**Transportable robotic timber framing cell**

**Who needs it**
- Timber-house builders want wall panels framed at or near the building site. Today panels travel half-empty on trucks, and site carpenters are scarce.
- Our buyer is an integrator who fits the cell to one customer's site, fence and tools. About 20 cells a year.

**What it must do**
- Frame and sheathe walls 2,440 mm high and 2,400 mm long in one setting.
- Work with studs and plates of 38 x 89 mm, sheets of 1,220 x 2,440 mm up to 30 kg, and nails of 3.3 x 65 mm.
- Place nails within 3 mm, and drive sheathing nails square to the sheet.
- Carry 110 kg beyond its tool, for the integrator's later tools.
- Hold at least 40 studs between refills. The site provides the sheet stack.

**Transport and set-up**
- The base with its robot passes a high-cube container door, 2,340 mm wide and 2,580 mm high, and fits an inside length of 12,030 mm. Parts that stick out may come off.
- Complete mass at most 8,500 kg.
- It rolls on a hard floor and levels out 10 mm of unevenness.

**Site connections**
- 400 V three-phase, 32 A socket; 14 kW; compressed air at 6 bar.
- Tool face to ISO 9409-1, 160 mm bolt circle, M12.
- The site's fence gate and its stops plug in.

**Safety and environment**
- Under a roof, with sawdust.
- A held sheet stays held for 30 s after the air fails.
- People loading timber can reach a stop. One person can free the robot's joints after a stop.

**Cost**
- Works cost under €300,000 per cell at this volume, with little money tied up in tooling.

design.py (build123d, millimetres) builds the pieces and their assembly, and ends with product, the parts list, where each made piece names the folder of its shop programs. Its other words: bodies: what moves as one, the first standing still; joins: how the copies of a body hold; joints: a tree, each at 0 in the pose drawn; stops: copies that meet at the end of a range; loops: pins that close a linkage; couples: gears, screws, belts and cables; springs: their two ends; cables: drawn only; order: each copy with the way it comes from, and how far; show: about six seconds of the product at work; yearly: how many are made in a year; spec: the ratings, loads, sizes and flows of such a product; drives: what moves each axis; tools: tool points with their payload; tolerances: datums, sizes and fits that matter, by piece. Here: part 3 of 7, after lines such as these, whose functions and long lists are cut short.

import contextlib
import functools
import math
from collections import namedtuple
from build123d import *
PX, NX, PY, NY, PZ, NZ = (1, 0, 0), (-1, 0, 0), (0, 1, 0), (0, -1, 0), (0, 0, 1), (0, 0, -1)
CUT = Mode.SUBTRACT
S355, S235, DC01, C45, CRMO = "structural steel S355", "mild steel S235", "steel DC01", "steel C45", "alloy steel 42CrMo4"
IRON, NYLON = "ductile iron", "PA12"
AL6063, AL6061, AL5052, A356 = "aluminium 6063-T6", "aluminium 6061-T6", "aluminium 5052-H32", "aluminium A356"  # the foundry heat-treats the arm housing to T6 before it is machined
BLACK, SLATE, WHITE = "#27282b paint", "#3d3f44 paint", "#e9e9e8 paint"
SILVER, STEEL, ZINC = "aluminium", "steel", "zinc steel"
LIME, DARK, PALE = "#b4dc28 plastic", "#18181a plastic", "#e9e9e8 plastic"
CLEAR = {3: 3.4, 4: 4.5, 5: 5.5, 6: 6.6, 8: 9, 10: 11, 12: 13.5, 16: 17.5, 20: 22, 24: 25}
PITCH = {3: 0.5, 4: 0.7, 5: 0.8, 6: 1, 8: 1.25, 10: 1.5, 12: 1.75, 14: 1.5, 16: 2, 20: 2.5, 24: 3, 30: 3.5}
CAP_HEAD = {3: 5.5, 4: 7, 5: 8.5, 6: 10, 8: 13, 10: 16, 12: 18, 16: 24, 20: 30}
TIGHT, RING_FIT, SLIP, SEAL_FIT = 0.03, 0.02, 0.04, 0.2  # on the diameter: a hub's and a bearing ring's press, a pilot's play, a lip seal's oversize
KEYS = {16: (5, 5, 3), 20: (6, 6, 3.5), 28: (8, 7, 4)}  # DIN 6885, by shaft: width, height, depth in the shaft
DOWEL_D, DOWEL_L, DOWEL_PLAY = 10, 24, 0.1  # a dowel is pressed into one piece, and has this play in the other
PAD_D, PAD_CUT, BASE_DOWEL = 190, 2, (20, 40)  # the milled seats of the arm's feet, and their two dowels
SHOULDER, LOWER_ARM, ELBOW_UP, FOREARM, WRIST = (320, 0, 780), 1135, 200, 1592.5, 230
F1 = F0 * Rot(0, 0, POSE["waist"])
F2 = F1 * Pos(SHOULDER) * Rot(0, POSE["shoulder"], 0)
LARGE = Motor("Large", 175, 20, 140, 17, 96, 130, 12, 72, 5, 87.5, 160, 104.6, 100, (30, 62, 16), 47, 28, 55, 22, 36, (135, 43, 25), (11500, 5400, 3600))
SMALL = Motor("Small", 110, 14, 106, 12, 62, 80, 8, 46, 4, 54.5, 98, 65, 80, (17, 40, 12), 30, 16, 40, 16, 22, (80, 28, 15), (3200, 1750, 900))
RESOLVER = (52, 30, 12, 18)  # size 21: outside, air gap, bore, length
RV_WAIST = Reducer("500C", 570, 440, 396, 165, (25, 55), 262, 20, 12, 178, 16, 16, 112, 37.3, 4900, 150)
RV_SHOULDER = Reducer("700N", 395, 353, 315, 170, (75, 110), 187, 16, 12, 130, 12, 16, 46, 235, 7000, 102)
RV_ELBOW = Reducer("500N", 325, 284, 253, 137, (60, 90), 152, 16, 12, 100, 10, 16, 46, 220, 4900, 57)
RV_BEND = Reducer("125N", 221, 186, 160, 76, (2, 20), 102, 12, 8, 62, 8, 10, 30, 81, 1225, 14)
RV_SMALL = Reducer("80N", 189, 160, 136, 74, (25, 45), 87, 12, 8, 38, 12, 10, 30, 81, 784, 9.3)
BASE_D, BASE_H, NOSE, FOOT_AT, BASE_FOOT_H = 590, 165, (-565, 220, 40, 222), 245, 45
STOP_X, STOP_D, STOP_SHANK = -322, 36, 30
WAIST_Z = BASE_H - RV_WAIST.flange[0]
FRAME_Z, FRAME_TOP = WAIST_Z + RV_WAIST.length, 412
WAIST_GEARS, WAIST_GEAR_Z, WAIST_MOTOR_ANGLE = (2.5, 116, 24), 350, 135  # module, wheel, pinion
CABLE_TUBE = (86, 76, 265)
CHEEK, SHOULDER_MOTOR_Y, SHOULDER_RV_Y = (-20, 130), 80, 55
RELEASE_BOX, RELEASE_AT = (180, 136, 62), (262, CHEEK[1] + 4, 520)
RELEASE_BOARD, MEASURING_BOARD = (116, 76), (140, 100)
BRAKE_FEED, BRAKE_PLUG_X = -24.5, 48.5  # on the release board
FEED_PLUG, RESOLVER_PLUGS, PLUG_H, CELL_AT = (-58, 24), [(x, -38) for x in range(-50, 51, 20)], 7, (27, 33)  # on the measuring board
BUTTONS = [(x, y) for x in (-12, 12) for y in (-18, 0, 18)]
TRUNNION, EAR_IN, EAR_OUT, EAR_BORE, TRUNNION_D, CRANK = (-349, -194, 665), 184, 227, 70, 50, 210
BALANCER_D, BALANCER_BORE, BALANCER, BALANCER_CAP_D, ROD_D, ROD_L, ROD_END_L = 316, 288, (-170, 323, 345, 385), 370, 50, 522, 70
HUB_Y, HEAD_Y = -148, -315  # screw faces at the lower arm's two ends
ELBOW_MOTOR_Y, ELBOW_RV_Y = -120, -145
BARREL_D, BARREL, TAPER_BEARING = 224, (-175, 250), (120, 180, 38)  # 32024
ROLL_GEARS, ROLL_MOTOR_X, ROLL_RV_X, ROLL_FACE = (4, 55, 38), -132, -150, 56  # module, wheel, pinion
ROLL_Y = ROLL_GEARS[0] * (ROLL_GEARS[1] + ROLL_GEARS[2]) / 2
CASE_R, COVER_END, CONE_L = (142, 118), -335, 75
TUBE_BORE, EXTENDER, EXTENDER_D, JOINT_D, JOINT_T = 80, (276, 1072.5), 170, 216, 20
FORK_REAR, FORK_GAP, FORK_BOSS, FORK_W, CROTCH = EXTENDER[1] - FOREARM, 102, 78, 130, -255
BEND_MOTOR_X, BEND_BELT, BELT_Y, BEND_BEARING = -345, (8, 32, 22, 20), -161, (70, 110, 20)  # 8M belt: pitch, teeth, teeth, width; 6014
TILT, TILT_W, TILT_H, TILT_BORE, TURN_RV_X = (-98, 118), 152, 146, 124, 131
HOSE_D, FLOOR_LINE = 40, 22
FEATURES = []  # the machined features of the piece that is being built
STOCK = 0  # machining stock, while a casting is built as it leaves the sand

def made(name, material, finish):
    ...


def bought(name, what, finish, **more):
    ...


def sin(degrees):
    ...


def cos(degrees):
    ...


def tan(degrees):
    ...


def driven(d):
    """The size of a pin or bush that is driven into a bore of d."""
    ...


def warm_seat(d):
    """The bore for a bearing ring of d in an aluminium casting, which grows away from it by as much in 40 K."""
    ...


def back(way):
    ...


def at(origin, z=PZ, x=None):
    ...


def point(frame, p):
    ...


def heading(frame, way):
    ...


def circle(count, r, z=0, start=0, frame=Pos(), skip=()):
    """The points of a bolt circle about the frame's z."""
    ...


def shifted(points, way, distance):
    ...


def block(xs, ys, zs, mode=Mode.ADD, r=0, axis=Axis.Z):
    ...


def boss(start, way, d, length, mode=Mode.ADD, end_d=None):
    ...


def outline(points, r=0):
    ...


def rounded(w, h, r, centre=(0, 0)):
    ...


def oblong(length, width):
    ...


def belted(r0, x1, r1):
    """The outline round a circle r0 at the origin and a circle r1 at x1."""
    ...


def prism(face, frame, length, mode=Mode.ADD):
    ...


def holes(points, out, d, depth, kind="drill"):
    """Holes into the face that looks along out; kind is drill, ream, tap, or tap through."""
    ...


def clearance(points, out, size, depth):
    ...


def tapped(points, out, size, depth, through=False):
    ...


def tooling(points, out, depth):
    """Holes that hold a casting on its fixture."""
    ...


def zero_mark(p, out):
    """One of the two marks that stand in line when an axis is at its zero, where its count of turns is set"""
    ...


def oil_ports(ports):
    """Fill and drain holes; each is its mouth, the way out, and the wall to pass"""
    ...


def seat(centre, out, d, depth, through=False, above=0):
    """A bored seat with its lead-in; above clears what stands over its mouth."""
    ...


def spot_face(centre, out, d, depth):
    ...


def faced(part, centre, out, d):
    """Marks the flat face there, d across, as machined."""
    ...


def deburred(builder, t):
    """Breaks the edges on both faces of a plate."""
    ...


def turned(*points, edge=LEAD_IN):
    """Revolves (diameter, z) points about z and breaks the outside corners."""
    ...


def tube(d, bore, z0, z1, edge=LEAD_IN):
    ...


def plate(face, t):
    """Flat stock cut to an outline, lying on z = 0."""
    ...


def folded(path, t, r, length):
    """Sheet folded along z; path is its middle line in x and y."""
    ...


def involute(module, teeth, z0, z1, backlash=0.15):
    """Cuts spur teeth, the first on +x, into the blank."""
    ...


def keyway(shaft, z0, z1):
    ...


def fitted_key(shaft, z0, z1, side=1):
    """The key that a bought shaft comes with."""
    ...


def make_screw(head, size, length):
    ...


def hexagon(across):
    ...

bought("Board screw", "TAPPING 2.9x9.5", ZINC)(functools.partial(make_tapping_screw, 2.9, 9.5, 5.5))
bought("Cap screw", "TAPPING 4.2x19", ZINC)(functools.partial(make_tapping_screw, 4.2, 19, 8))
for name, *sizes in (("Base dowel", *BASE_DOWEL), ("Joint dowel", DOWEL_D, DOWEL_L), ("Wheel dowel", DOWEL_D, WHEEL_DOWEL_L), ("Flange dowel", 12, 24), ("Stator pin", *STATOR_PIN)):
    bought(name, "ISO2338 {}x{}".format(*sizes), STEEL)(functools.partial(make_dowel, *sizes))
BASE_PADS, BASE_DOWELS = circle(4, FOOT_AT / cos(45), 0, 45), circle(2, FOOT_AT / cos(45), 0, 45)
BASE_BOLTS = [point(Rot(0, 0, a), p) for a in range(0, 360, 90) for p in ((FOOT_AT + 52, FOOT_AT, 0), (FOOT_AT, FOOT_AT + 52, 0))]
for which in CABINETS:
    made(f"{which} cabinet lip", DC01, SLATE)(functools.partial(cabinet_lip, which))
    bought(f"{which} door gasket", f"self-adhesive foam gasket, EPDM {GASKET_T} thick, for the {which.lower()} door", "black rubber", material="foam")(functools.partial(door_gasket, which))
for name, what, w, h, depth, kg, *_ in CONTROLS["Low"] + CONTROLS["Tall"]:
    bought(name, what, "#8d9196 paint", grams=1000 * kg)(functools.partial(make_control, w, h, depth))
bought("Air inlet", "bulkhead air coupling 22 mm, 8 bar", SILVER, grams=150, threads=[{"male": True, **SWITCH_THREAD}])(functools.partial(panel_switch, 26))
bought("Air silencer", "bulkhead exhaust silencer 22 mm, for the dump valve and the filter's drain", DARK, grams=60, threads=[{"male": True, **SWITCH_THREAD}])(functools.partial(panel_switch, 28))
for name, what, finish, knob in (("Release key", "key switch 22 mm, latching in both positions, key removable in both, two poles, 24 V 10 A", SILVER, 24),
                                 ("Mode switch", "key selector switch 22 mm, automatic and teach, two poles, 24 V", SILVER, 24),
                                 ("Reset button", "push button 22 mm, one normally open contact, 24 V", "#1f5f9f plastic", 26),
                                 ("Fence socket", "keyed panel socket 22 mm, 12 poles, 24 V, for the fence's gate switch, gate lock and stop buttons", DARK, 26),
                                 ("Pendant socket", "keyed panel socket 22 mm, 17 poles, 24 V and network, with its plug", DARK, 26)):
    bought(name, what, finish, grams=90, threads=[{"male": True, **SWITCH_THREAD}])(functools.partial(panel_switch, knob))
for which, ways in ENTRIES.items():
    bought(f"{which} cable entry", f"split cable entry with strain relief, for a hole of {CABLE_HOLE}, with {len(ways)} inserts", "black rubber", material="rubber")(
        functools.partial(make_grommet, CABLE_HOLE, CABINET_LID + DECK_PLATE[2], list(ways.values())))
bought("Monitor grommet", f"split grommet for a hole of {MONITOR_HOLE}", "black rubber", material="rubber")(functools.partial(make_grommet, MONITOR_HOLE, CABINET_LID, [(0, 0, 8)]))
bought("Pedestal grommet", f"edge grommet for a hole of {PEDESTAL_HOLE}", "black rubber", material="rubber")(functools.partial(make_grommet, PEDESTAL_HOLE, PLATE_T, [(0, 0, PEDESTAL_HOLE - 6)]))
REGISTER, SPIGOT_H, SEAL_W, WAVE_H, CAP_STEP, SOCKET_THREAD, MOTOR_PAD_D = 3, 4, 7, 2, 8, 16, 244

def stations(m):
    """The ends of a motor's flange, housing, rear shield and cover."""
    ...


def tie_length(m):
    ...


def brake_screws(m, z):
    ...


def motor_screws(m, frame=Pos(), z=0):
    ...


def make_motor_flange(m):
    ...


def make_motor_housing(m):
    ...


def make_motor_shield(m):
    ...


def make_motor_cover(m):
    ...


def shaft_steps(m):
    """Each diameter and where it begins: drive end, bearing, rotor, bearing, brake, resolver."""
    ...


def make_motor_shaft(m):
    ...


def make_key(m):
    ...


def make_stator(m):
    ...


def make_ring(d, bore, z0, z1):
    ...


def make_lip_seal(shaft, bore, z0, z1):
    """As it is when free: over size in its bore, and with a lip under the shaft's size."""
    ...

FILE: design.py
def make_brake(m):
    top = stations(m)[2]
    with BuildPart() as p:
        tube(m.brake[0], m.brake[0] / 2 + 0.4, top - m.brake[1], top)
        block((-m.brake[0], 12 - m.brake[0] / 2), (-6, 6), (top - m.brake[1], top), CUT)
        clearance(brake_screws(m, top), PZ, m.tie, m.brake[1])
    return p.part


def make_race(seat_d, split, width, play):
    a, b, over = 0.3 * width - play, 0.7 * width + play, split + 0.3 * width
    with BuildPart() as p:
        turned((seat_d, 0), (split, 0), (split, a), (over, a), (over, b), (split, b), (split, width), (seat_d, width), edge=0)
        chamfer(p.edges().filter_by(lambda e: e.geom_type == GeomType.CIRCLE and abs(2 * e.radius - seat_d) < 0.01), 0.3)
    return p.part


def bearing(name, what, bore, d, width, split=None, grooved=False):
    split = split or bore + 0.32 * (d - bore)
    inner, outer = ((make_race, bore, split, width, 0), (make_race, d, split + 0.1, width, 0.05)) if grooved else ((make_ring, split, bore, 0, width), (make_ring, d, split + 0.1, 0, width))
    bought(f"{name} inner ring", what, STEEL, material="steel")(functools.partial(*inner))
    bought(f"{name} outer ring", what, STEEL, material="steel")(functools.partial(*outer))


for m, power, torque, what in ((LARGE, "5.5 kW 38 N m", "60 N m 28 W", "deep groove ball bearing 6206, 30 x 62 x 16"), (SMALL, "2.5 kW 11.5 N m", "14 N m 14 W", "BEARING 6203")):
    own = lambda make, m=m: functools.partial(make, m)
    middle, rear = sum(stations(m)[:2]) / 2, stations(m)[2]
    made(f"{m.name} motor flange", AL6061, WHITE)(own(make_motor_flange))
    made(f"{m.name} motor housing", AL6063, WHITE)(own(make_motor_housing))
    made(f"{m.name} motor shield", AL6061, WHITE)(own(make_motor_shield))
    made(f"{m.name} motor cover", AL6063, WHITE)(own(make_motor_cover))
    made(f"{m.name} motor shaft", CRMO, STEEL)(own(make_motor_shaft))
    bought(f"{m.name} key", "parallel key DIN 6885 A {} x {} x {}".format(*KEYS[m.shaft][:2], m.key), STEEL, material="steel")(own(make_key))
    bought(f"{m.name} stator", f"frameless servo motor 400 V {power}, stator and rotor", "copper", grams=m.grams[0])(own(make_stator))
    bought(f"{m.name} rotor", f"frameless servo motor 400 V {power}, stator and rotor", STEEL, grams=m.grams[1])(functools.partial(make_ring, m.rotor, m.hub, middle - m.stack / 2, middle + m.stack / 2))
    bought(f"{m.name} brake", f"spring-applied brake 24 V {torque}", "blackened steel", grams=m.grams[2])(own(make_brake))
    bought(f"{m.name} brake hub", f"spring-applied brake 24 V {torque}", STEEL, material="steel")(functools.partial(make_ring, m.brake[0] / 2, m.brake[2], rear - m.brake[1], rear - 2))
    bought(f"{m.name} motor seal", f"radial lip seal {m.bearing[0]} x {m.seal} x {SEAL_W}", "black rubber", material="rubber NBR")(functools.partial(make_lip_seal, m.bearing[0], m.seal, SPIGOT_H - SEAL_W, SPIGOT_H))
    bought(f"{m.name} wave spring", f"wave spring for a bearing of {m.bearing[1]}, {2 * WAVE_H} high when free", "blackened steel", grams=m.bearing[1] // 10)(functools.partial(make_ring, m.bearing[1] - 1, 0.82 * m.bearing[1], 0, WAVE_H))
    bought(f"{m.name} tie bolt", f"motor tie bolt M{m.tie} x {tie_length(m)} with hexagon socket", ZINC, material="steel",
           threads=[{"male": True, "d": m.tie, "pitch": PITCH[m.tie], "from": [0, 0, 30 - tie_length(m)], "to": [0, 0, -tie_length(m)]}])(functools.partial(make_screw, "ISO4762", m.tie, tie_length(m)))
    bearing(f"{m.name} motor bearing", what, *m.bearing, grooved=True)

bought("Resolver stator", "brushless resolver stator, size 21, 7 V", STEEL, grams=150)(functools.partial(make_ring, RESOLVER[0] - SLIP, RESOLVER[1] + 0.6, 0, RESOLVER[3]))
bought("Resolver rotor", "brushless resolver rotor, size 21", STEEL, grams=70)(functools.partial(make_ring, RESOLVER[1], RESOLVER[2], 1, RESOLVER[3]))


COUPLING = {"d": 20, "pitch": 1, "from": [0, 0, 5], "to": [0, 0, 14]}
PLUG_L, ANGLE_PLUG = 40, (26, 0, 22)  # where the leads leave a straight and an angled plug


@bought("Motor socket", "keyed hybrid socket for power, brake and resolver, 630 V 30 A, thread M16", PALE, grams=60,
        threads=[{"male": True, "d": SOCKET_THREAD, "pitch": 2, "from": [0, 0, 0], "to": [0, 0, -8]}, {"male": True, **COUPLING}])
def make_motor_socket():
    with BuildPart() as p:
        turned((0, -8), (SOCKET_THREAD, -8), (SOCKET_THREAD, 0), (24, 0), (24, 5), (20, 5), (20, 14), (0, 14))
    return p.part


@bought("Straight plug", "keyed hybrid plug with coupling nut, straight, 630 V 30 A", PALE, grams=70, threads=[{"male": False, **COUPLING}])
def make_straight_plug():
    with BuildPart() as p:
        turned((20, 5), (26, 5), (26, 18), (23, 18), (23, PLUG_L), (0, PLUG_L), (0, 14.5), (20, 14.5))
    return p.part


@bought("Angled plug", "keyed hybrid plug with coupling nut, angled, 630 V 30 A", PALE, grams=80, threads=[{"male": False, **COUPLING}])
def make_angled_plug():
    with BuildPart() as p:
        turned((20, 5), (26, 5), (26, 14), (24, 14), (24, 31), (0, 31), (0, 14.5), (20, 14.5))
        boss(ANGLE_PLUG, NX, 14, ANGLE_PLUG[0])
    return p.part


# ================================================================ cycloidal reducers: the input is at z = 0, the output face at z = length
PILOT, RECESS, WAIST_GRIP, BEND_GRIP = 12, 3, 35, 26
SLEEVE_TOP = WAIST_GEAR_Z - WAIST_Z


def case_screws(rv, frame=Pos(), z=0):
    return circle(rv.bolts, rv.bolt_r, z, 180 / rv.bolts, frame)


def output_screws(rv, frame=Pos(), z=0):
    return circle(rv.outs, rv.out_r, z, 0 if rv is RV_WAIST else 180 / rv.outs, frame, (5, 6, 7) if rv is RV_WAIST else ())


def make_reducer_case(rv):
    (f0, f1), end, bore = rv.flange, rv.length - 5, rv.carrier + 0.1
    pilot, body = rv.spigot - SLIP, rv.spigot - 8
    behind = [(body, 0), (body, f0 - PILOT), (pilot, f0 - PILOT)] if f0 > PILOT else [(pilot, 0)]
    with BuildPart() as p:
        turned((bore, 0), *behind, (pilot, f0), (rv.flange_d, f0), (rv.flange_d, f1), (pilot, f1), (pilot, f1 + 8), (body, f1 + 8), (body, end),
               (bore, end), (bore, end - 10), (bore + 6, end - 10), (bore + 6, 10), (bore, 10))
        clearance(case_screws(rv, z=f1), PZ, rv.bolt, f1 - f0)
    return p.part


def make_reducer_output(rv):
    end = rv.length - 15.05
    with BuildPart() as p:
        turned((rv.bore, 1), (rv.carrier, 1), (rv.carrier, 10.05), (rv.carrier + 6, 10.05), (rv.carrier + 6, end), (rv.carrier, end), (rv.carrier, rv.length), (rv.bore, rv.length))
        if rv is RV_BEND:
            boss((0, 0, 19.95), PZ, rv.bore + 6, 10.1, CUT)
        if grip := {RV_WAIST: WAIST_GRIP, RV_BEND: BEND_GRIP}.get(rv):
            holes(output_screws(rv, z=1), NZ, CAP_HEAD[rv.out] + 2, rv.length - grip - 1)
            clearance(output_screws(rv, z=rv.length), PZ, rv.out, grip)
        else:
            tapped(output_screws(rv, z=rv.length), PZ, rv.out, 2.5 * rv.out)
    return p.part

def make_reducer_input(rv):
    d = rv.bore - 0.2
    with BuildPart() as p:
        if rv is RV_WAIST:
            turned((90, 5), (d, 5), (d, SLEEVE_TOP - 14), (150, SLEEVE_TOP - 14), (150, SLEEVE_TOP), (WAIST_PILOT - SLIP, SLEEVE_TOP), (WAIST_PILOT - SLIP, SLEEVE_TOP + 5), (90, SLEEVE_TOP + 5))
            tapped(circle(8, 65, SLEEVE_TOP), PZ, 8, 14)
        elif rv is RV_BEND:
            turned((0, -32), (20 + TIGHT, -32), (20 + TIGHT, -9), (d, -9), (d, 20), (d + 6, 20), (d + 6, 30), (d, 30), (d, rv.length - 12), (0, rv.length - 12))
            fitted_key(20, -31, -11, -1)
        else:
            m, start, deep = (SMALL, -5, 29) if rv is RV_SMALL else (LARGE, -17, 32)
            turned((m.shaft - TIGHT, start), (d, start), (d, rv.length - 12), (0, rv.length - 12), (0, deep), (m.shaft - TIGHT, deep))
            keyway(m.shaft, start, deep)
    return p.part


for name, rv in (("Waist", RV_WAIST), ("Shoulder", RV_SHOULDER), ("Elbow", RV_ELBOW), ("Bend", RV_BEND), ("Small", RV_SMALL)):
    what = f"cycloidal reducer RV-{rv.size}, {rv.ratio}:1, {rv.rated} N m, with angular contact main bearings and seals"
    for part, make, share, finish in (("case", make_reducer_case, 245, WHITE), ("output", make_reducer_output, 741, STEEL), ("input", make_reducer_input, 14, STEEL)):
        bought(f"{name} reducer {part}", what, finish, grams=round(share * rv.kg))(functools.partial(make, rv))

WAIST_RV = Pos(0, 0, WAIST_Z)
WAIST_MOTOR_R = WAIST_GEARS[0] * (WAIST_GEARS[1] + WAIST_GEARS[2]) / 2
WAIST_MOTOR = Rot(0, 0, WAIST_MOTOR_ANGLE) * at((WAIST_MOTOR_R, 0, FRAME_TOP), NZ, PY)
SHOULDER_RV, SHOULDER_MOTOR = at((0, SHOULDER_RV_Y, 0), NY, PX), at((0, SHOULDER_MOTOR_Y, 0), NY, PX)
ELBOW_RV, ELBOW_MOTOR = at((0, ELBOW_RV_Y, 0), NY, PX), at((0, ELBOW_MOTOR_Y, 0), NY, PX)
ROLL_RV, ROLL_MOTOR = at((ROLL_RV_X, ROLL_Y, ELBOW_UP), NX, NY), at((ROLL_MOTOR_X, ROLL_Y, ELBOW_UP), NX, NY)
BEND_RV, BEND_MOTOR = at((0, -FORK_W - RV_BEND.flange[1], 0), PY, PX), at((BEND_MOTOR_X, -FORK_W, 0), NY, NX)
TURN_RV, TURN_MOTOR = at((TURN_RV_X, 0, 0), PX, NY), at((TILT[1], 0, 0), PX, PY)


def reducer_pocket(part, rv, frame, through=0):
    """Face, pilot and threads for a reducer's case, whose input end lies in the casting."""
    mouth, out = point(frame, (0, 0, rv.flange[0])), heading(frame, PZ)
    faced(part, mouth, out, 2 * rv.flange_d)
    boss(shifted([mouth], out, STOCK)[0], back(out), rv.spigot - 4, rv.flange[0] + 2 + STOCK, CUT)
    seat(mouth, out, rv.spigot, PILOT + 2)
    tapped(case_screws(rv, frame, rv.flange[0]), out, rv.bolt, through or 2.4 * rv.bolt, bool(through))


def radial_ports(frame, z, r, inside, angles):
    """Oil ports through a round wall about the frame's z."""
    return [(point(frame, (r * cos(a), r * sin(a), z)), heading(frame, (cos(a), sin(a), 0)), r - inside) for a in angles]


def motor_pad(m, frame, wall):
    """Pilot and threads for a motor; the pilot is bored from the gearing's side."""
    out = heading(frame, NZ)
    boss(point(frame, (0, 0, -6)), back(out), m.spigot - 6, 7, CUT)
    seat(point(frame, (0, 0, wall)), back(out), m.spigot, wall, True, above=1)
    tapped(motor_screws(m, frame), out, m.bolt, wall, True)


# ================================================================ base
PLATE_SEAM = 80  # between the connector plate and the blank plate beside it
PLATE_SCREWS = [(NOSE[0], y, z) for y in (10 - NOSE[1], NOSE[1] - 10) for z in (NOSE[2] + 25, NOSE[3] - 25)] + [(NOSE[0], PLATE_SEAM + y, z) for y in (-15, 15) for z in (NOSE[2] + 7, NOSE[3] - 7)]
NOSE_LID = (NOSE[0] - 22, -375, NOSE[1] - 16, 3)  # from and to along x, half its width, thickness
NOSE_LID_SCREWS = [(x, y, NOSE[3]) for x in (NOSE[0] + 30, NOSE_LID[1] - 15) for y in (-175, 175)]
SOCKETS = (-130, 20, -55)  # signals and brakes, motor power, the hose
SOCKET_H, HOOD_H, HOOD_SCREWS = 34, 70, (-52, 52)
SOCKET_Z = (NOSE[2] + NOSE[3]) / 2


@made("Base", IRON, WHITE)
def make_base():
    rear, half, low, high = NOSE
    with BuildPart() as p:
        boss((0, 0, 20), PZ, BASE_D, BASE_H - 23)
        boss((0, 0, BASE_H - 3), PZ, RV_WAIST.flange_d - 4, 3)
        for a in range(0, 360, 90):
            prism(rounded(170, 170, 70, (FOOT_AT, FOOT_AT)), Rot(0, 0, a), BASE_FOOT_H)
            prism(outline([(280, 30), (395, 30), (395, 55), (290, BASE_H - 12), (280, BASE_H - 12)]), Rot(0, 0, a + 45) * at((0, 11, 0), NY, PX), 22)
            prism(rounded(40, 190, 12, (282, 0)), Rot(0, 0, a) * Pos(0, 0, 30), BASE_H - 42)
        block((rear, -300), (-half, half), (low, high), r=14, axis=Axis.X)
        block((-320, -200), (-half + 40, half - 40), (low, BASE_H - 8), r=14, axis=Axis.X)
        boss((STOP_X, 0, high - 20), PZ, 66, 65, end_d=58)
        boss((0, 0, 0), PZ, BASE_D - 44, BASE_H - 36, CUT)
        boss((0, 0, 0), PZ, RV_WAIST.spigot - 4, BASE_H, CUT)
        block((rear, -318), (20 - half, half - 20), (low + 14, high - 14), CUT, 10, Axis.X)
        block((rear, -220), (-130, 130), (low + 14, BASE_H - 40), CUT, 10, Axis.X)
        block((rear + 45, NOSE_LID[1] - 30), (-150, 150), (high - 20, high), CUT, 15)  # hands reach the harness under the lid
        faced(p.part, (0, 0, 0), NZ, 1000)
        reducer_pocket(p.part, RV_WAIST, WAIST_RV, 40)
        holes([(STOP_X, 0, high + 45)], PZ, STOP_SHANK, 40, "ream")
        if not STOCK:
            boss((STOP_X, 0, high + 5), NZ, STOP_SHANK - 0.3, (STOP_SHANK - 0.5) / 2 / tan(59), CUT, 0.2)  # the drill's point
        clearance(shifted(BASE_BOLTS, PZ, BASE_FOOT_H), PZ, 24, BASE_FOOT_H)
        holes(BASE_DOWELS, NZ, BASE_DOWEL[0] + DOWEL_PLAY, BASE_DOWEL[1] / 2 + 5, "ream")
        tapped(PLATE_SCREWS, NX, 6, 18)
        tapped(NOSE_LID_SCREWS, PZ, 6, 14, True)
        tapped([(0, 302, z) for z in (85, 115)], PY, 6, 18)
        zero_mark((302, 0, BASE_H - 24), PX)
    return p.part


@made("Stop pin", CRMO, "blackened steel")
def make_stop_pin():
    with BuildPart() as p:
        turned((0, -36), (driven(STOP_SHANK), -36), (driven(STOP_SHANK), 0), (STOP_D, 0), (STOP_D, 48), (0, 48), edge=1)
    return p.part


def socket_screws(y):
    return [(-y + a, b) for a in (-16, 16) for b in (-65, 65)]


def nose_plate(start, end, windows=()):
    """The part of the nose's end between those two y; its own x runs the other way."""
    edge = rounded(2 * NOSE[1], NOSE[3] - NOSE[2], 14) & rounded(end - start, NOSE[3], 0, (-(start + end) / 2, 0))
    screws = [Pos(-y, z - SOCKET_Z) * Wire.make_circle(CLEAR[6] / 2) for _, y, z in PLATE_SCREWS if start < y < end]
    plate(Face(edge.face().outer_wire(), [*windows, *screws]), 4)


@made("Connector plate", DC01, WHITE)
def make_connector_plate():
    with BuildPart() as p:
        nose_plate(-NOSE[1] - 1, PLATE_SEAM - 1, [rounded(36, 112, 4, (-y, 0)).outer_wire() for y in SOCKETS])
        tapped([(a, b, 4) for y in SOCKETS for a, b in socket_screws(y)], PZ, 4, 4, True)
    return p.part


@made("Blank plate", DC01, WHITE)
def make_blank_plate():
    with BuildPart() as p:
        nose_plate(PLATE_SEAM + 1, NOSE[1] + 1)
    return p.part


@made("Nose lid", DC01, WHITE)
def make_nose_lid():
    """Its lip stands out over the sockets."""
    rear, front, half, t = NOSE_LID
    with BuildPart() as p:
        plate(rounded(front - rear, 2 * half, 8, ((rear + front) / 2, 0)), t)
        deburred(p, t)
        clearance([(x, y, t) for x, y, _ in NOSE_LID_SCREWS], PZ, 6, t)
    return p.part


@bought("Base socket", "heavy-duty keyed socket, size 24, with six modules: 18 contacts 690 V 40 A and earth, or signals and air", "#d4d5d6 paint", grams=550)
def make_base_socket():
    with BuildPart() as p:
        block((-22, 22), (-70, 70), (0, 5), r=4)
        block((-21, 21), (-59, 59), (0, SOCKET_H), r=8)
        block((-17, 17), (-55, 55), (-22, 0), r=4)
        clearance([(a, b, 5) for a, b in socket_screws(0)], PZ, 4, 5)
        tapped([(0, y, SOCKET_H) for y in HOOD_SCREWS], PZ, 5, 14)
    return p.part


@bought("Base plug", "heavy-duty keyed plug, size 24, 690 V 40 A, in a hood with cable gland and screw locking", "#d4d5d6 paint", grams=500)
def make_base_plug():
    with BuildPart() as p:
        block((-21, 21), (-59, 59), (0, 6), r=8)
        prism(outline([(-45, 3), (45, 3), (45, 25), (22, HOOD_H - 25), (-22, HOOD_H - 25), (-45, 25)]), at((-20, 0, 0), PX, PY), 40)
        prism(hexagon(32), Pos(0, 0, HOOD_H - 25), 12)
        boss((0, 0, HOOD_H - 13), PZ, 30, 13)
        clearance([(0, y, 6) for y in HOOD_SCREWS], PZ, 5, 6)
    return p.part


# ================================================================ turning frame
LEG = [(50, 380), (50, 480), (138, 800), (494, 740), (478, 560), (440, 480), (290, 350), (120, 350)]
RELEASE = at(RELEASE_AT, PY, NX)
RELEASE_SCREWS = [(x * (RELEASE_BOX[0] / 2 - 8), y * (RELEASE_BOX[1] / 2 - 8)) for x in (-1, 1) for y in (-1, 1)]
HOSE_POST_X, HOSE_POST_W = 25, 42
HOSE_POST_SCREWS = [(HOSE_POST_X + x, 84, FRAME_TOP) for x in (-11, 11)]
FRAME_PORTS = [((70, -105, FRAME_TOP), PZ, FRAME_TOP - 385), *radial_ports(Pos(), FRAME_Z + 12, 220, 156, [281.25]),
               *radial_ports(at(SHOULDER, NY, PX), -2, 212, RV_SHOULDER.spigot / 2 - 2, (90, -22.5))]


@made("Turning frame", IRON, WHITE)
def make_turning_frame():
    x, y, z = TRUNNION
    side = at((0, CHEEK[1], 0), NY, PX)
    axis2, motor = Pos(SHOULDER), WAIST_MOTOR.position
    pads = [(a, CHEEK[1] + 4, b) for a, b in ((150, 434), (100, 434), (148, 562), (128, 520))]
    with BuildPart() as p:
        # floor, with the waist gear's room
        boss((0, 0, FRAME_Z - RECESS), PZ, 440, 40)
        boss((0, 0, FRAME_Z), PZ, 412, FRAME_TOP - FRAME_Z)
        boss((motor.X, motor.Y, 335), PZ, 190, FRAME_TOP + 2 - 335, end_d=252)
        block((motor.X - 40, motor.X + 40), (motor.Y + 60, motor.Y + 128), (350, FRAME_TOP - 2), r=6, axis=Axis.Y)  # lies on the fixture
        # cheek
        leg = Solid.extrude(side * outline(LEG, 30), (0, CHEEK[0] - CHEEK[1] + 4, 0))
        add(leg.fillet(14, leg.edges().filter_by(Plane.XZ)))
        boss(point(axis2, (0, CHEEK[0], 0)), PY, 424, 30)
        boss(point(axis2, (0, CHEEK[0] + 30, 0)), PY, 424, CHEEK[1] - CHEEK[0] - 28, end_d=350)
        prism(rounded(*RELEASE_BOX[:2], 10), RELEASE * Pos(0, 0, -10), 10)
        for q in pads:
            boss(q, NY, 32, 6, end_d=38)
        block((SHOULDER[0] - 36, SHOULDER[0] + 36), (40, 104), (955, 1000), r=10, axis=Axis.Y)  # takes a lifting eye
        block((300, 340), (-16, 24), (275, 400), r=8)  # meets the stop pin
        # cradle of the balancer
        prism(outline([(-120, 120), (-300, y + EAR_OUT - 2), (x - 62, y + EAR_OUT - 2), (x - 62, y - 70), (-250, y - 110), (-40, -170)], 20), Pos(0, 0, 350), 42)
        ear = outline([(x - 58, 356), (x + 112, 356), (x + 104, 560), (x + 48, z + 25), (x - 48, z + 25), (x - 30, 540)], 20)
        stirrup = rounded(2 * EAR_OUT - 8, 800, 205, (y, 772)) - rounded(2 * EAR_IN + 4, 800, 165, (y, 818))
        stirrup += rounded(44, 240, 0, (y + EAR_OUT - 26, 480)) + rounded(170, 44, 0, (y + EAR_OUT - 89, 382))
        add(Solid.extrude(at((0, y + 300, 0), NY, PX) * ear, (0, -600, 0)) & Solid.extrude(at((x - 200, 0, 0), PX, PY) * stirrup.face(), (400, 0, 0)))
        for way in (1, -1):
            boss((x, y + way * EAR_IN, z), (0, way, 0), 120, EAR_OUT - EAR_IN)
        # cores
        room = Solid.extrude(at((0, CHEEK[1] - 18, 0), NY, PX) * outline([(70, 425), (70, 478), (150, 770), (472, 725), (458, 565), (425, 495), (345, 425)], 15), (0, CHEEK[0] - CHEEK[1] + 40, 0))
        add(room - Solid.make_cone(212, 172, 150, Plane(point(axis2, (0, CHEEK[0], 0)), z_dir=PY)), mode=CUT)
        prism(rounded(RELEASE_BOX[0] - 34, RELEASE_BOX[1] - 34, 10), RELEASE * Pos(0, 0, -30), 31, CUT)
        boss((30, 55, 460), PX, 50, 60, CUT)
        prism(outline([(-190, 340), (-190, 380), (-80, 425), (-25, 480), (7, 480), (7, 340)], 10), at((x - 22, 0, 0), PX, PY), 110, CUT)
        boss((0, 0, FRAME_Z - RECESS), PZ, 312, 385 - FRAME_Z + RECESS, CUT)
        boss((0, 0, 380), PZ, CABLE_TUBE[0] - 6, 40, CUT)
        boss(point(axis2, (0, SHOULDER_MOTOR_Y + 2, 0)), PY, 286, 60, CUT, 300)
        # machined faces, seats and holes
        faced(p.part, (0, 0, FRAME_Z - RECESS), NZ, 500)
        seat((0, 0, FRAME_Z - RECESS), NZ, RV_WAIST.carrier + SLIP, RECESS)
        tapped(output_screws(RV_WAIST, z=FRAME_Z), NZ, RV_WAIST.out, 34)
        spot_face((motor.X, motor.Y, FRAME_TOP + 2), PZ, MOTOR_PAD_D, 2)
        boss((motor.X, motor.Y, 345), PZ, LARGE.spigot - 6, FRAME_TOP - 340, CUT)
        seat((motor.X, motor.Y, FRAME_TOP), PZ, LARGE.spigot, SPIGOT_H + 2, above=2)
        tapped(motor_screws(LARGE, WAIST_MOTOR), PZ, LARGE.bolt, 28)
        seat((0, 0, 385), NZ, CABLE_TUBE[0], FRAME_TOP - 385, True, above=1)
        tapped(HOSE_POST_SCREWS, PZ, 6, 18)
        tapped(pads, PY, 8, 16)
        tapped([(SHOULDER[0], 104, 984)], PY, 12, 28)
        reducer_pocket(p.part, RV_SHOULDER, axis2 * SHOULDER_RV)
        spot_face(point(axis2, (0, SHOULDER_MOTOR_Y + 2, 0)), PY, MOTOR_PAD_D, 2)
        motor_pad(LARGE, axis2 * SHOULDER_MOTOR, SHOULDER_MOTOR_Y - SHOULDER_RV_Y - 2)
        tapped([point(RELEASE, q) for q in RELEASE_SCREWS], PY, 5, 16)
        tooling([(-225, -60, 392), (-215, -110, 392), (-215, -185, 392), (-215, -260, 392), (-165, -225, 392), (-120, -200, 392)], PZ, 42)
        tooling([(RELEASE_AT[0] + a, CHEEK[0], RELEASE_AT[2] + b) for a in (-60, 60) for b in (-38, 20)], NY, 24)
        for way in (1, -1):
            faced(p.part, (x, y + way * EAR_OUT, z), (0, way, 0), 120)
        seat((x, y + EAR_OUT, z), PY, EAR_BORE, EAR_OUT - EAR_IN, True)
        seat((x, y - EAR_OUT, z), NY, EAR_BORE, EAR_OUT - EAR_IN, True)
        oil_ports(FRAME_PORTS)
        zero_mark((340, 0, 290), PX)
        zero_mark(point(axis2, (212, CHEEK[0] + 10, 0)), PX)
    return p.part


@made("Cable tube", C45, STEEL)
def make_cable_tube():
    d, bore, length = CABLE_TUBE
    with BuildPart() as p:  # keeps the harness from the gears, and carries the lip of their seal
        turned((bore, 3), (d + 6, 3), (d + 6, 0), (driven(d), 0), (driven(d), -27), (d - 1, -27), (d - 1, -length), (bore, -length))
    return p.part


GEAR_W, WAIST_PILOT = 30, 100
PINION_SEAT, END_WASHER = LARGE.end + 0.5, (36, 8.4, 2)
bought("Waist seal", "radial lip seal 85 x 100 x 9", "black rubber", material="rubber NBR")(functools.partial(make_lip_seal, CABLE_TUBE[0] - 1, WAIST_PILOT, 8, 17))
bought("End washer", "shaft end washer 8.4 x 36 x 2", ZINC, material="steel")(functools.partial(make_ring, *END_WASHER[:2], 0, END_WASHER[2]))


@made("Waist wheel", CRMO, STEEL)
def make_waist_wheel():
    module, teeth, _ = WAIST_GEARS
    d = module * (teeth + 2)
    with BuildPart() as p:
        turned((WAIST_PILOT, 0), (d, 0), (d, GEAR_W), (250, GEAR_W), (250, 18), (WAIST_PILOT, 18))
        involute(module, teeth, 0, GEAR_W)
        clearance(circle(8, 65, 18), PZ, 8, 18)
    return p.part


@made("Waist pinion", CRMO, STEEL)
def make_waist_pinion():
    module, _, teeth = WAIST_GEARS
    top = FRAME_TOP - WAIST_GEAR_Z + 1
    d, low, bore, shoulder = module * (teeth + 2), top - GEAR_W - 4, LARGE.shaft - TIGHT, shaft_steps(LARGE)[1][1]
    with BuildPart() as p:
        turned((bore, shoulder), (44, shoulder), (44, low), (d, low), (d, top), (END_WASHER[0] + 2, top), (END_WASHER[0] + 2, PINION_SEAT), (bore, PINION_SEAT))
        involute(module, teeth, low, top)
        keyway(LARGE.shaft, shoulder, PINION_SEAT)
    return p.part


def board_screws(size):
    return [(x * (size[0] / 2 - 5), y * (size[1] / 2 - 5)) for x in (-1, 1) for y in (-1, 1)]


BOARD_T, RELEASE_BOARD_Z, MEASURING_BOARD_Z = 1.6, 46, 8


@made("Release box", NYLON, PALE)
def make_release_box():
    w, d, h = RELEASE_BOX
    with BuildPart() as p:
        extrude(rounded(w, d, 10), amount=h)
        fillet(p.edges().group_by(Axis.Z)[-1], 5)
        prism(rounded(w - 8, d - 8, 6), Pos(), h - 4, CUT)
        for x, y in RELEASE_SCREWS:
            boss((x, y, 0), PZ, 12, h - 4)
        for size, z in ((RELEASE_BOARD, RELEASE_BOARD_Z), (MEASURING_BOARD, MEASURING_BOARD_Z)):
            for x, y in board_screws(size):
                boss((x, y, z + BOARD_T), PZ, 8, h - 3 - z - BOARD_T)
                boss((x, y, z + BOARD_T), PZ, 2.3, 11, CUT)
        prism(rounded(22, 24, 2, (0, BRAKE_FEED - 7)), Pos(0, 0, h - 4), 1.5, CUT)  # room for the feed plug
        holes([(x, y, h) for x, y in BUTTONS], PZ, 10, 4)
        holes([(x, y, h) for x, y in RELEASE_SCREWS], PZ, 9.5, 7)
        clearance([(x, y, h) for x, y in RELEASE_SCREWS], PZ, 5, h)
    return p.part


@bought("Button boot", "sealing boot for a push button, for a hole of 10", "black rubber", material="silicone")
def make_button_boot():
    with BuildPart() as p:
        turned((0, 2), (9, 2), (13, 1), (13, 0), (10.7, 0), (10.7, -4), (8, -4), (8, -1), (0, -1), edge=0)
    return p.part


def bare_board(size, pegs=()):
    with BuildPart() as p:
        plate(Face(rounded(*size, 0).outer_wire(), [Pos(q) * Wire.make_circle(1.6) for q in board_screws(size)] + [Pos(q) * Wire.make_circle(1.3) for q in pegs]), BOARD_T)
    return p.part


@made("Brake release board", "FR4", "green")
def make_brake_release_board():
    return bare_board(RELEASE_BOARD)


@made("Measuring board", "FR4", "green")
def make_measuring_board():
    return bare_board(MEASURING_BOARD, [(CELL_AT[0] + side * 23.25, CELL_AT[1] - side * 6) for side in (1, -1)])  # the cell holder's two screws


CLAMP_UP, CLAMP_SCREWS = 42, (-46, 46)
HOSE_POST_Y, HOSE_POST_CLAMP = 62, 700


@made("Hose post", S235, BLACK)
def make_hose_post():
    """Lies with x toward the arm's left and y up."""
    with BuildPart() as p:
        folded([(HOSE_POST_Y + 36, 2), (HOSE_POST_Y + 2, 2), (HOSE_POST_Y + 2, HOSE_POST_CLAMP - FRAME_TOP + 60)], 4, 4, HOSE_POST_W)
        clearance([(y, 4, x - HOSE_POST_X + HOSE_POST_W / 2) for x, y, _ in HOSE_POST_SCREWS], PY, 6, 4)
        clearance([(HOSE_POST_Y, HOSE_POST_CLAMP - FRAME_TOP + s, HOSE_POST_W / 2) for s in CLAMP_SCREWS], NX, 6, 4)
    return p.part


GUIDE_SCREWS, GUIDE_GRIP = (-33, 33), 8


def guide_half(z, cap):
    """Parts a hose guide through its bore at z; two screws hold the cap."""
    boss((-60, 0, z), PX, HOSE_D + 4, 120, CUT)
    split(bisect_by=Plane.XY.offset(z), keep=Keep.TOP if cap else Keep.BOTTOM)
    if cap:
        holes([(0, y, z + 60) for y in GUIDE_SCREWS], PZ, 9, 60 - GUIDE_GRIP)
        clearance([(0, y, z + GUIDE_GRIP) for y in GUIDE_SCREWS], PZ, 4, GUIDE_GRIP)
    else:
        holes([(0, y, z) for y in GUIDE_SCREWS], PZ, 3.3, 14)
        clearance([(x, 0, 6) for x in CLAMP_SCREWS], PZ, 6, 6)


def make_hose_clamp(cap=False):
    """The hose runs along x."""
    with BuildPart() as p:
        block((-56, 56), (-20, 20), (0, 6), r=8)
        with Locations((0, 0, CLAMP_UP)):
            Sphere(46)
        block((-60, 60), (-60, 60), (-10, 0), CUT)
        for side in (1, -1):
            block((side * 32, side * 60), (-60, 60), (6, 100), CUT)
        guide_half(CLAMP_UP, cap)
    return p.part


made("Hose clamp", NYLON, "#26262a plastic")(make_hose_clamp)
made("Hose clamp cap", NYLON, "#26262a plastic")(functools.partial(make_hose_clamp, True))


# ================================================================ balancer: z runs from the trunnions toward the crank pin
TO_TRUNNION = Vector(TRUNNION[0] - SHOULDER[0], 0, TRUNNION[2] - SHOULDER[2])
CRANK_PIN = tuple(TO_TRUNNION.normalized() * CRANK + Vector(0, TRUNNION[1], 0))
CRANK_Y, EYE_W, CRANK_D, ROD_PLAY = TRUNNION[1] + 16, 32, 40, 0.15  # a bush closes by 0.03 as it is pressed in
ROD_GROUND = ROD_D - ROD_PLAY - 0.04  # before its 0.02 of chrome
# The pins' shoulders hold the housing between its two milled bosses, and leave the raw ears and the raw bore room for a casting's scatter.
BOSS_OUT, END_PLAY, PISTON_D, PISTON_T = EAR_IN - 6, 0.3, BALANCER_BORE - 10, 22
BUSH_D, BUSH_L, WIPER_L = 60, 20, 4
BALANCER_SPRINGS = {"Outer spring": (276, 18, 4.5, 600), "Middle spring": (234, 20, 5.5, 500), "Inner spring": (186, 18, 7.5, 460)}  # outside, wire, coils, free length
SPRING_PILOT, SPRING_PILOT_H = 146, 12  # on the piston and on the lid: they centre the inner spring
ROD_OUT = (Vector(point(F2, CRANK_PIN)) - Vector(point(F1, TRUNNION))).length
FB = at(point(F1, TRUNNION), Vector(point(F2, CRANK_PIN)) - Vector(point(F1, TRUNNION)), heading(F1, PY))
PISTON_Z = ROD_OUT - ROD_END_L - ROD_L
CAP_SCREWS = circle(6, 172, 0, 30)


@made("Balancer housing", IRON, WHITE)
def make_balancer_housing():
    rear, lid, front, nose = BALANCER
    with BuildPart() as p:
        turned((BALANCER_BORE, rear), (BALANCER_CAP_D, rear), (BALANCER_CAP_D, rear + 20), (BALANCER_D + 6, rear + 20), (BALANCER_D, rear + 26), (BALANCER_D, front - 16), (BALANCER_D - 32, front),
               (122, front), (116, nose), (ROD_D + 4, nose), (ROD_D + 4, lid),
               (SPRING_PILOT - 24, lid), (SPRING_PILOT - 20, lid - SPRING_PILOT_H), (SPRING_PILOT - 2, lid - SPRING_PILOT_H), (SPRING_PILOT, lid), (BALANCER_BORE - 8, lid), (BALANCER_BORE, lid - 4), edge=0)
        for side in (1, -1):
            boss((side * (BALANCER_BORE / 2 + 1), 0, 0), (side, 0, 0), 120, BOSS_OUT - BALANCER_BORE / 2 - 1, end_d=104)
            block((side * (BALANCER_BORE / 2 + 1), side * (BALANCER_D / 2 + 6)), (-38, 38), (rear + 10, -30), r=4)  # rib from the trunnion to the flange
            faced(p.part, (side * BOSS_OUT, 0, 0), (side, 0, 0), 120)
            seat((side * BOSS_OUT, 0, 0), (side, 0, 0), BUSH_D, BUSH_L + WIPER_L)
        block((-25, 25), (BALANCER_BORE / 2 + 1, BALANCER_D / 2 + 6), (rear + 10, lid - 60), r=4)  # rib along the top
        faced(p.part, (0, 0, rear), NZ, 400)
        faced(p.part, (0, 0, nose), PZ, 120)
        seat((0, 0, nose), PZ, BUSH_D, 2 * BUSH_L + WIPER_L)
        clearance(shifted(CAP_SCREWS, PZ, rear), NZ, 8, 20)
    return p.part


@made("Balancer cap", A356, WHITE)
def make_balancer_cap():
    with BuildPart() as p:
        turned((0, 31), (100, 31), (106, 22), (160, 22), (174, 12), (290, 12), (304, 0), (BALANCER_CAP_D, 0), (BALANCER_CAP_D, 17), (BALANCER_CAP_D - 10, 22),
               (186, 22), (178, 32), (120, 32), (116, 40), (0, 40), edge=0)
        faced(p.part, (0, 0, 0), NZ, 400)
        tapped(CAP_SCREWS, NZ, 8, 16)
    return p.part


bought("Balancer bush", f"self-lubricating bronze bush with graphite plugs {TRUNNION_D} x {BUSH_D} x {BUSH_L}", "bronze", material="bronze")(functools.partial(make_ring, BUSH_D + TIGHT, TRUNNION_D, -BUSH_L, 0))
bought("Balancer wiper", f"wiper lip seal {TRUNNION_D} x {BUSH_D} x {WIPER_L}", "black rubber", material="rubber NBR")(functools.partial(make_lip_seal, TRUNNION_D, BUSH_D, -WIPER_L, 0))
PIN_HEAD, PIN_SHOULDER, PIN_JOURNAL = 8, BOSS_OUT + END_PLAY - EAR_OUT, TRUNNION_D - 0.08
PIN_END = PIN_SHOULDER - WIPER_L - BUSH_L + 1


@made("Trunnion pin", C45, WHITE)
def make_trunnion_pin():
    """Grease goes down its middle, and flushes the bush outward past the wiper."""
    with BuildPart() as p:
        turned((0, PIN_HEAD), (104, PIN_HEAD), (104, 0), (driven(EAR_BORE), 0), (driven(EAR_BORE), PIN_SHOULDER), (PIN_JOURNAL, PIN_SHOULDER), (PIN_JOURNAL, PIN_END), (0, PIN_END), edge=1)
        holes([(0, 0, PIN_END)], NZ, 8, -PIN_END - 1)
        tapped([(0, 0, PIN_HEAD)], PZ, 6, PIN_HEAD + 2, True)
    return p.part


@bought("Grease nipple", "flush grease nipple DIN 3405 M6", ZINC, material="steel", threads=[{"male": True, "d": 6, "pitch": PITCH[6], "from": [0, 0, 0], "to": [0, 0, -6]}])
def make_grease_nipple():
    with BuildPart() as p:
        extrude(hexagon(7), amount=3)
        boss((0, 0, 0), NZ, 6, 6)
        boss((0, 0, 3), NZ, 5, 2, CUT, 2)
    return p.part


@made("Balancer rod", CRMO, "chrome")
def make_balancer_rod():
    with BuildPart() as p:
        tube(ROD_GROUND, 0, 0, ROD_L, 1)
        tapped([(0, 0, 0)], NZ, 20, 42)
        tapped([(0, 0, ROD_L)], PZ, 24, 48)
    return p.part


@made("Balancer piston", C45, STEEL)
def make_balancer_piston():
    with BuildPart() as p:
        recess = ROD_D - ROD_PLAY + SLIP  # centres it on the rod
        turned((CLEAR[20], -PISTON_T), (PISTON_D, -PISTON_T), (PISTON_D, 0), (SPRING_PILOT, 0), (SPRING_PILOT, SPRING_PILOT_H), (recess, SPRING_PILOT_H), (recess, 0), (CLEAR[20], 0), edge=1)
    return p.part


def make_spring(d, wire):
    with BuildPart() as p:
        tube(d, d - 2 * wire, 0, BALANCER[1] - PISTON_Z, 0)
    return p.part


for name, (d, wire, *_) in BALANCER_SPRINGS.items():
    made(name, "spring steel", "blackened steel")(functools.partial(make_spring, d, wire))

ROD_END = "rod end M24 with greased spherical roller bearing, bore 40, fitted with thread lock"


@bought("Rod end", ROD_END, STEEL, material="steel", threads=[{"male": True, "d": 24, "pitch": 3, "from": [0, 0, -ROD_END_L], "to": [0, 0, -ROD_END_L - 34]}])
def make_rod_end():
    with BuildPart() as p:
        boss((-13, 0, 0), PX, 92, 26)
        boss((0, 0, -38), NZ, 26, ROD_END_L - 38, end_d=44)
        boss((0, 0, -ROD_END_L), NZ, 24, 34)
        boss((-13, 0, 0), PX, 56.1, 26, CUT)
    return p.part


bought("Rod end ring", ROD_END, STEEL, material="steel")(functools.partial(make_ring, 56, CRANK_D, 0, EYE_W))


@made("Crank pin", CRMO, STEEL)
def make_crank_pin():
    with BuildPart() as p:
        turned((0, EYE_W + 8), (54, EYE_W + 8), (54, EYE_W), (CRANK_D + RING_FIT, EYE_W), (CRANK_D + RING_FIT, 0), (driven(CRANK_D - 2), 0), (driven(CRANK_D - 2), -50), (0, -50), edge=1)
        tapped([(0, 0, EYE_W + 8)], PZ, 12, 26)  # for the puller
    return p.part


# ================================================================ lower arm: z runs from the shoulder to the elbow
# Rows: height, rear and front, outer and inner side, corner radius.
ARM_ROWS = [(90, -165, 172, -150, -52, 30), (220, -132, 184, -226, -56, 40), (340, -116, 182, -276, -88, 45), (500, -120, 170, -302, -140, 45),
            (720, -134, 152, -326, -186, 45), (900, -140, 140, -334, -222, 40), (1050, -135, 135, -316, -228, 30)]
ARM_WALL, HUB_D, HEAD_D = 14, 424, 356
HUB, HEAD = (CHEEK[0] - 5, -155), (-211, -320)
ARM_CLAMP = (20, -344, 640)
ARM_WINDOWS = [(45, 472, -1), (20, 430, 1), (10, 880, -1)]  # x, z; -1 in the inner side


def arm_body(wall):
    """The arm's skin, or the core that leaves it an even wall; the hubs close both ends."""
    return Solid.make_loft([(Pos(0, 0, z) * rounded(x1 - x0 - 2 * wall, y1 - y0 - 2 * wall, r - wall, ((x0 + x1) / 2, (y0 + y1) / 2))).outer_wire() for z, x0, x1, y0, y1, r in ARM_ROWS])


def arm_side(z, column):
    a, b = next((a, b) for a, b in zip(ARM_ROWS, ARM_ROWS[1:]) if z <= b[0])
    return a[column] + (b[column] - a[column]) * (z - a[0]) / (b[0] - a[0])


ARM_PADS = [(x, arm_side(z, 4) + 8, z) for x, z in ((112, 415), (-25, 545), (108, 560), (-22, 385))]
ARM_STUD, CALIBRATION_PADS = (46, arm_side(347, 4) + 6, 347), (-22, 46)


@made("Lower arm", IRON, WHITE)
def make_lower_arm():
    ends = [(RV_SHOULDER, SHOULDER_RV, HUB_D, HUB, HUB_Y), (RV_ELBOW, Pos(0, 0, LOWER_ARM) * ELBOW_RV, HEAD_D, HEAD, HEAD_Y)]
    room = arm_body(ARM_WALL)
    with BuildPart() as p:
        add(arm_body(0))
        for rv, frame, d, (inner, outer), _ in ends:
            z = frame.position.Z
            hub = Solid.make_cylinder(d / 2, inner - outer, Plane((0, inner, z), z_dir=NY))
            add(hub.fillet(10, [hub.edges().filter_by(GeomType.CIRCLE).sort_by(Axis.Y)[0]]))
            room -= Solid.make_cylinder(d / 2 + 3, 400, Plane((0, 0, z), z_dir=NY))
        boss((CRANK_PIN[0], -104, CRANK_PIN[2]), NY, 92, 50)
        boss((CRANK_PIN[0], -150, CRANK_PIN[2]), NY, 84, -150 - CRANK_Y, end_d=58)
        prism(rounded(36, 124, 16), at((ARM_CLAMP[0], ARM_CLAMP[1], ARM_CLAMP[2]), PY, PX), 40)
        for q in ARM_PADS:
            boss(q, NY, 40, 17, end_d=50)
        boss(ARM_STUD, NY, 28, 14, end_d=34)
        for x in CALIBRATION_PADS:  # pads for the calibration tool
            block((x - 24, x + 24), (HUB[0] - 45, HUB[0] - 8), (HUB_D / 2 - 20, HUB_D / 2 + 22), r=6, axis=Axis.Y)
        add(room, mode=CUT)
        for x, z, side in ARM_WINDOWS:
            prism(oblong(96, 64), at((x, (arm_side(z, 3) + arm_side(z, 4)) / 2, z), (0, -side, 0), PZ), 130, CUT)
        for rv, frame, d, (inner, outer), screw_y in ends:
            z, face = frame.position.Z, point(frame, (0, 0, rv.length - RECESS))
            boss(face, PY, rv.flange_d + 5, 150, CUT)
            boss((0, outer, z), NY, 2 * rv.out_r + 70, 70, CUT, 2 * rv.out_r + 130)
            seat(face, PY, rv.carrier + SLIP, RECESS)
            seat((0, outer, z), NY, 2 * rv.out_r + 40, screw_y - outer)
            web = (face[1] - RECESS + screw_y) / 2  # closes the reducer's bore, and keeps its oil in
            for side in (1, -1):
                boss((0, web + side * ARM_WALL / 2, z), (0, side, 0), 2 * rv.out_r - 60, 40, CUT)
            clearance([(q[0], screw_y, q[2]) for q in output_screws(rv, frame)], NY, rv.out, face[1] - RECESS - screw_y)
        faced(p.part, (0, HUB[0], 0), PY, HUB_D)
        faced(p.part, ARM_CLAMP, NY, 100)
        faced(p.part, (CRANK_PIN[0], CRANK_Y, CRANK_PIN[2]), NY, 60)
        seat((CRANK_PIN[0], CRANK_Y, CRANK_PIN[2]), NY, CRANK_D - 2, 52)
        tapped(ARM_PADS, PY, 10, 14)
        tapped([(*ARM_CLAMP[:2], ARM_CLAMP[2] + s) for s in CLAMP_SCREWS], NY, 6, 14)
        zero_mark((HUB_D / 2, HUB[0] - 20, 0), PX)
        zero_mark((HEAD_D / 2, HEAD[0] - 20, LOWER_ARM), PX)
    return p.part


@bought("Window grommet", "edge grommet for a slot of 96 x 64", "black rubber", material="rubber")
def make_window_grommet():
    """Lies in a wall that slopes by 10 degrees."""
    with BuildPart() as p:
        prism(Face(oblong(96.6, 64.6).outer_wire(), [oblong(88, 56).outer_wire()]), Pos(0, 0, -30), 60)
        prism(rounded(200, 100, 0), Rot(0, 10, 0) * Pos(0, 0, -11), 22, Mode.INTERSECT)
    return p.part


# ================================================================ arm housing and roll axis: the origin is on the elbow's axis
REARWARD = at((0, 0, ELBOW_UP), NX, PY)  # z runs back along the roll axis

FORWARD = at((0, 0, ELBOW_UP), PX, PY)
CASE_FRONT, ROLL_PAD_D = ROLL_MOTOR_X - 2, 145
CASE_SCREWS = [(132 * cos(a), 132 * sin(a)) for a in (75, 118, 222, 280)] + [(ROLL_Y + 108.5 * cos(a), 108.5 * sin(a)) for a in (-75, 0, 75)]
CASE_DOWELS = [(132 * cos(a), 132 * sin(a)) for a in (97, 255)]  # hold the cover's seal true to the tube
HOSE_TRAY_SCREWS = [(x, ELBOW_MOTOR_Y, -128) for x in (-20, 60)]
HOUSING_PORTS = [*radial_ports(ELBOW_RV, 25, 170, RV_ELBOW.spigot / 2 - 2, (22.5, -90)), *radial_ports(ROLL_RV, 5, CASE_R[1], RV_SMALL.spigot / 2 - 2, (150, 210)),
                 *(((CASE_FRONT, 112, ELBOW_UP + z), PX, CASE_FRONT - BARREL[0]) for z in (90, -90))]


@made("Arm housing", A356, WHITE)
def make_arm_housing():
    rear, nose = BARREL
    seat_y = ELBOW_RV_Y - RV_ELBOW.flange[0]
    with BuildPart() as p:
        boss((rear, 0, ELBOW_UP), PX, BARREL_D, nose - rear - 40)
        boss((nose - 40, 0, ELBOW_UP), PX, BARREL_D, 40, end_d=JOINT_D)
        prism(belted(CASE_R[0], ROLL_Y, CASE_R[1]), REARWARD * Pos(0, 0, -CASE_FRONT), CASE_FRONT - rear)
        boss((CASE_FRONT, ROLL_Y, ELBOW_UP), PX, ROLL_PAD_D, ROLL_MOTOR_X - CASE_FRONT + STOCK)
        boss((0, ELBOW_MOTOR_Y + 2, 0), NY, 320, 25, end_d=340)
        boss((0, ELBOW_MOTOR_Y - 23, 0), NY, 340, ELBOW_MOTOR_Y - 23 - seat_y)
        prism(outline([(-146, 126), (-146, 205), (-92, 258), (-70, 250), (-70, 130), (-110, 126)]), at((-112, 0, 0), PX, PY), 232)
        for x in (-112, 96):
            prism(outline([(-140, 100), (-140, 215), (-198, 122), (-198, 100)]), at((x, 0, 0), PX, PY), 24)
            prism(outline([(-125, 95), (-110, 95), (-30, 110), (-30, 140), (-125, 140)]), at((x, 0, 0), PX, PY), 24)
        boss((rear, 0, ELBOW_UP), PX, 168, nose - rear, CUT)
        boss((rear + 60, 0, ELBOW_UP), PX, 192, nose - rear - 135, CUT)
        prism(outline([(-130, 168), (-130, 200), (-88, 240), (-60, 240), (-60, 146), (-100, 146)], 8), at((-96, 0, 0), PX, PY), 200, CUT)
        block((-100, 100), (-60, 60), (0, LARGE.frame / 2 + 6), CUT)  # a flat under the barrel leaves the elbow motor room for a casting's scatter
        faced(p.part, (nose, 0, ELBOW_UP), PX, BARREL_D)
        reducer_pocket(p.part, RV_ELBOW, ELBOW_RV)
        spot_face((0, ELBOW_MOTOR_Y + 2, 0), PY, MOTOR_PAD_D, 2)
        motor_pad(LARGE, ELBOW_MOTOR, ELBOW_MOTOR_Y - ELBOW_RV_Y - 2)
        reducer_pocket(p.part, RV_SMALL, ROLL_RV)
        FEATURES.append({"kind": "spot", "at": (ROLL_MOTOR_X, ROLL_Y, ELBOW_UP), "out": PX, "d": ROLL_PAD_D + 1, "stock": 3})
        motor_pad(SMALL, ROLL_MOTOR, ROLL_MOTOR_X - ROLL_RV_X - 2)
        seat((rear, 0, ELBOW_UP), NX, warm_seat(TAPER_BEARING[1]), TAPER_BEARING[2])
        seat((nose, 0, ELBOW_UP), PX, warm_seat(TAPER_BEARING[1]), TAPER_BEARING[2] + 14)
        clearance([point(REARWARD, (a, b, -rear)) for a, b in CASE_SCREWS], NX, 6, CASE_FRONT - rear)
        holes([point(REARWARD, (a, b, -rear)) for a, b in CASE_DOWELS], NX, DOWEL_D, DOWEL_L / 2 + 4, "ream")
        tapped(shifted(HOSE_TRAY_SCREWS, PY, 2), PY, 8, 18)
        oil_ports(HOUSING_PORTS)
        zero_mark((170, seat_y + 12, 0), PX)
        zero_mark((nose - 10, 0, ELBOW_UP + JOINT_D / 2 + 1.2), PZ)
    return p.part


# Rows of the gear cover: depth, radius about the tube, place and radius of the motor's end.
COVER_ROWS = [(175, 142, 186, 118), (198, 142, 186, 118), (204, 136, 186, 112), (285, 133, 186, 105), (306, 128, 180, 92), (335, 114, 70, 70)]
COVER_ROOM = [(174, 122, 186, 99), (200, 122, 186, 99), (212, 125, 186, 101), (282, 122, 186, 94), (298, 119, 178, 82), (324, 107, 70, 62)]  # the wall feeds the seal's boss
CONE_SCREWS = circle(3, 88, 0, 60)
ROLL_BORE, COVER_SEAL = 68, (75, 100, 8)
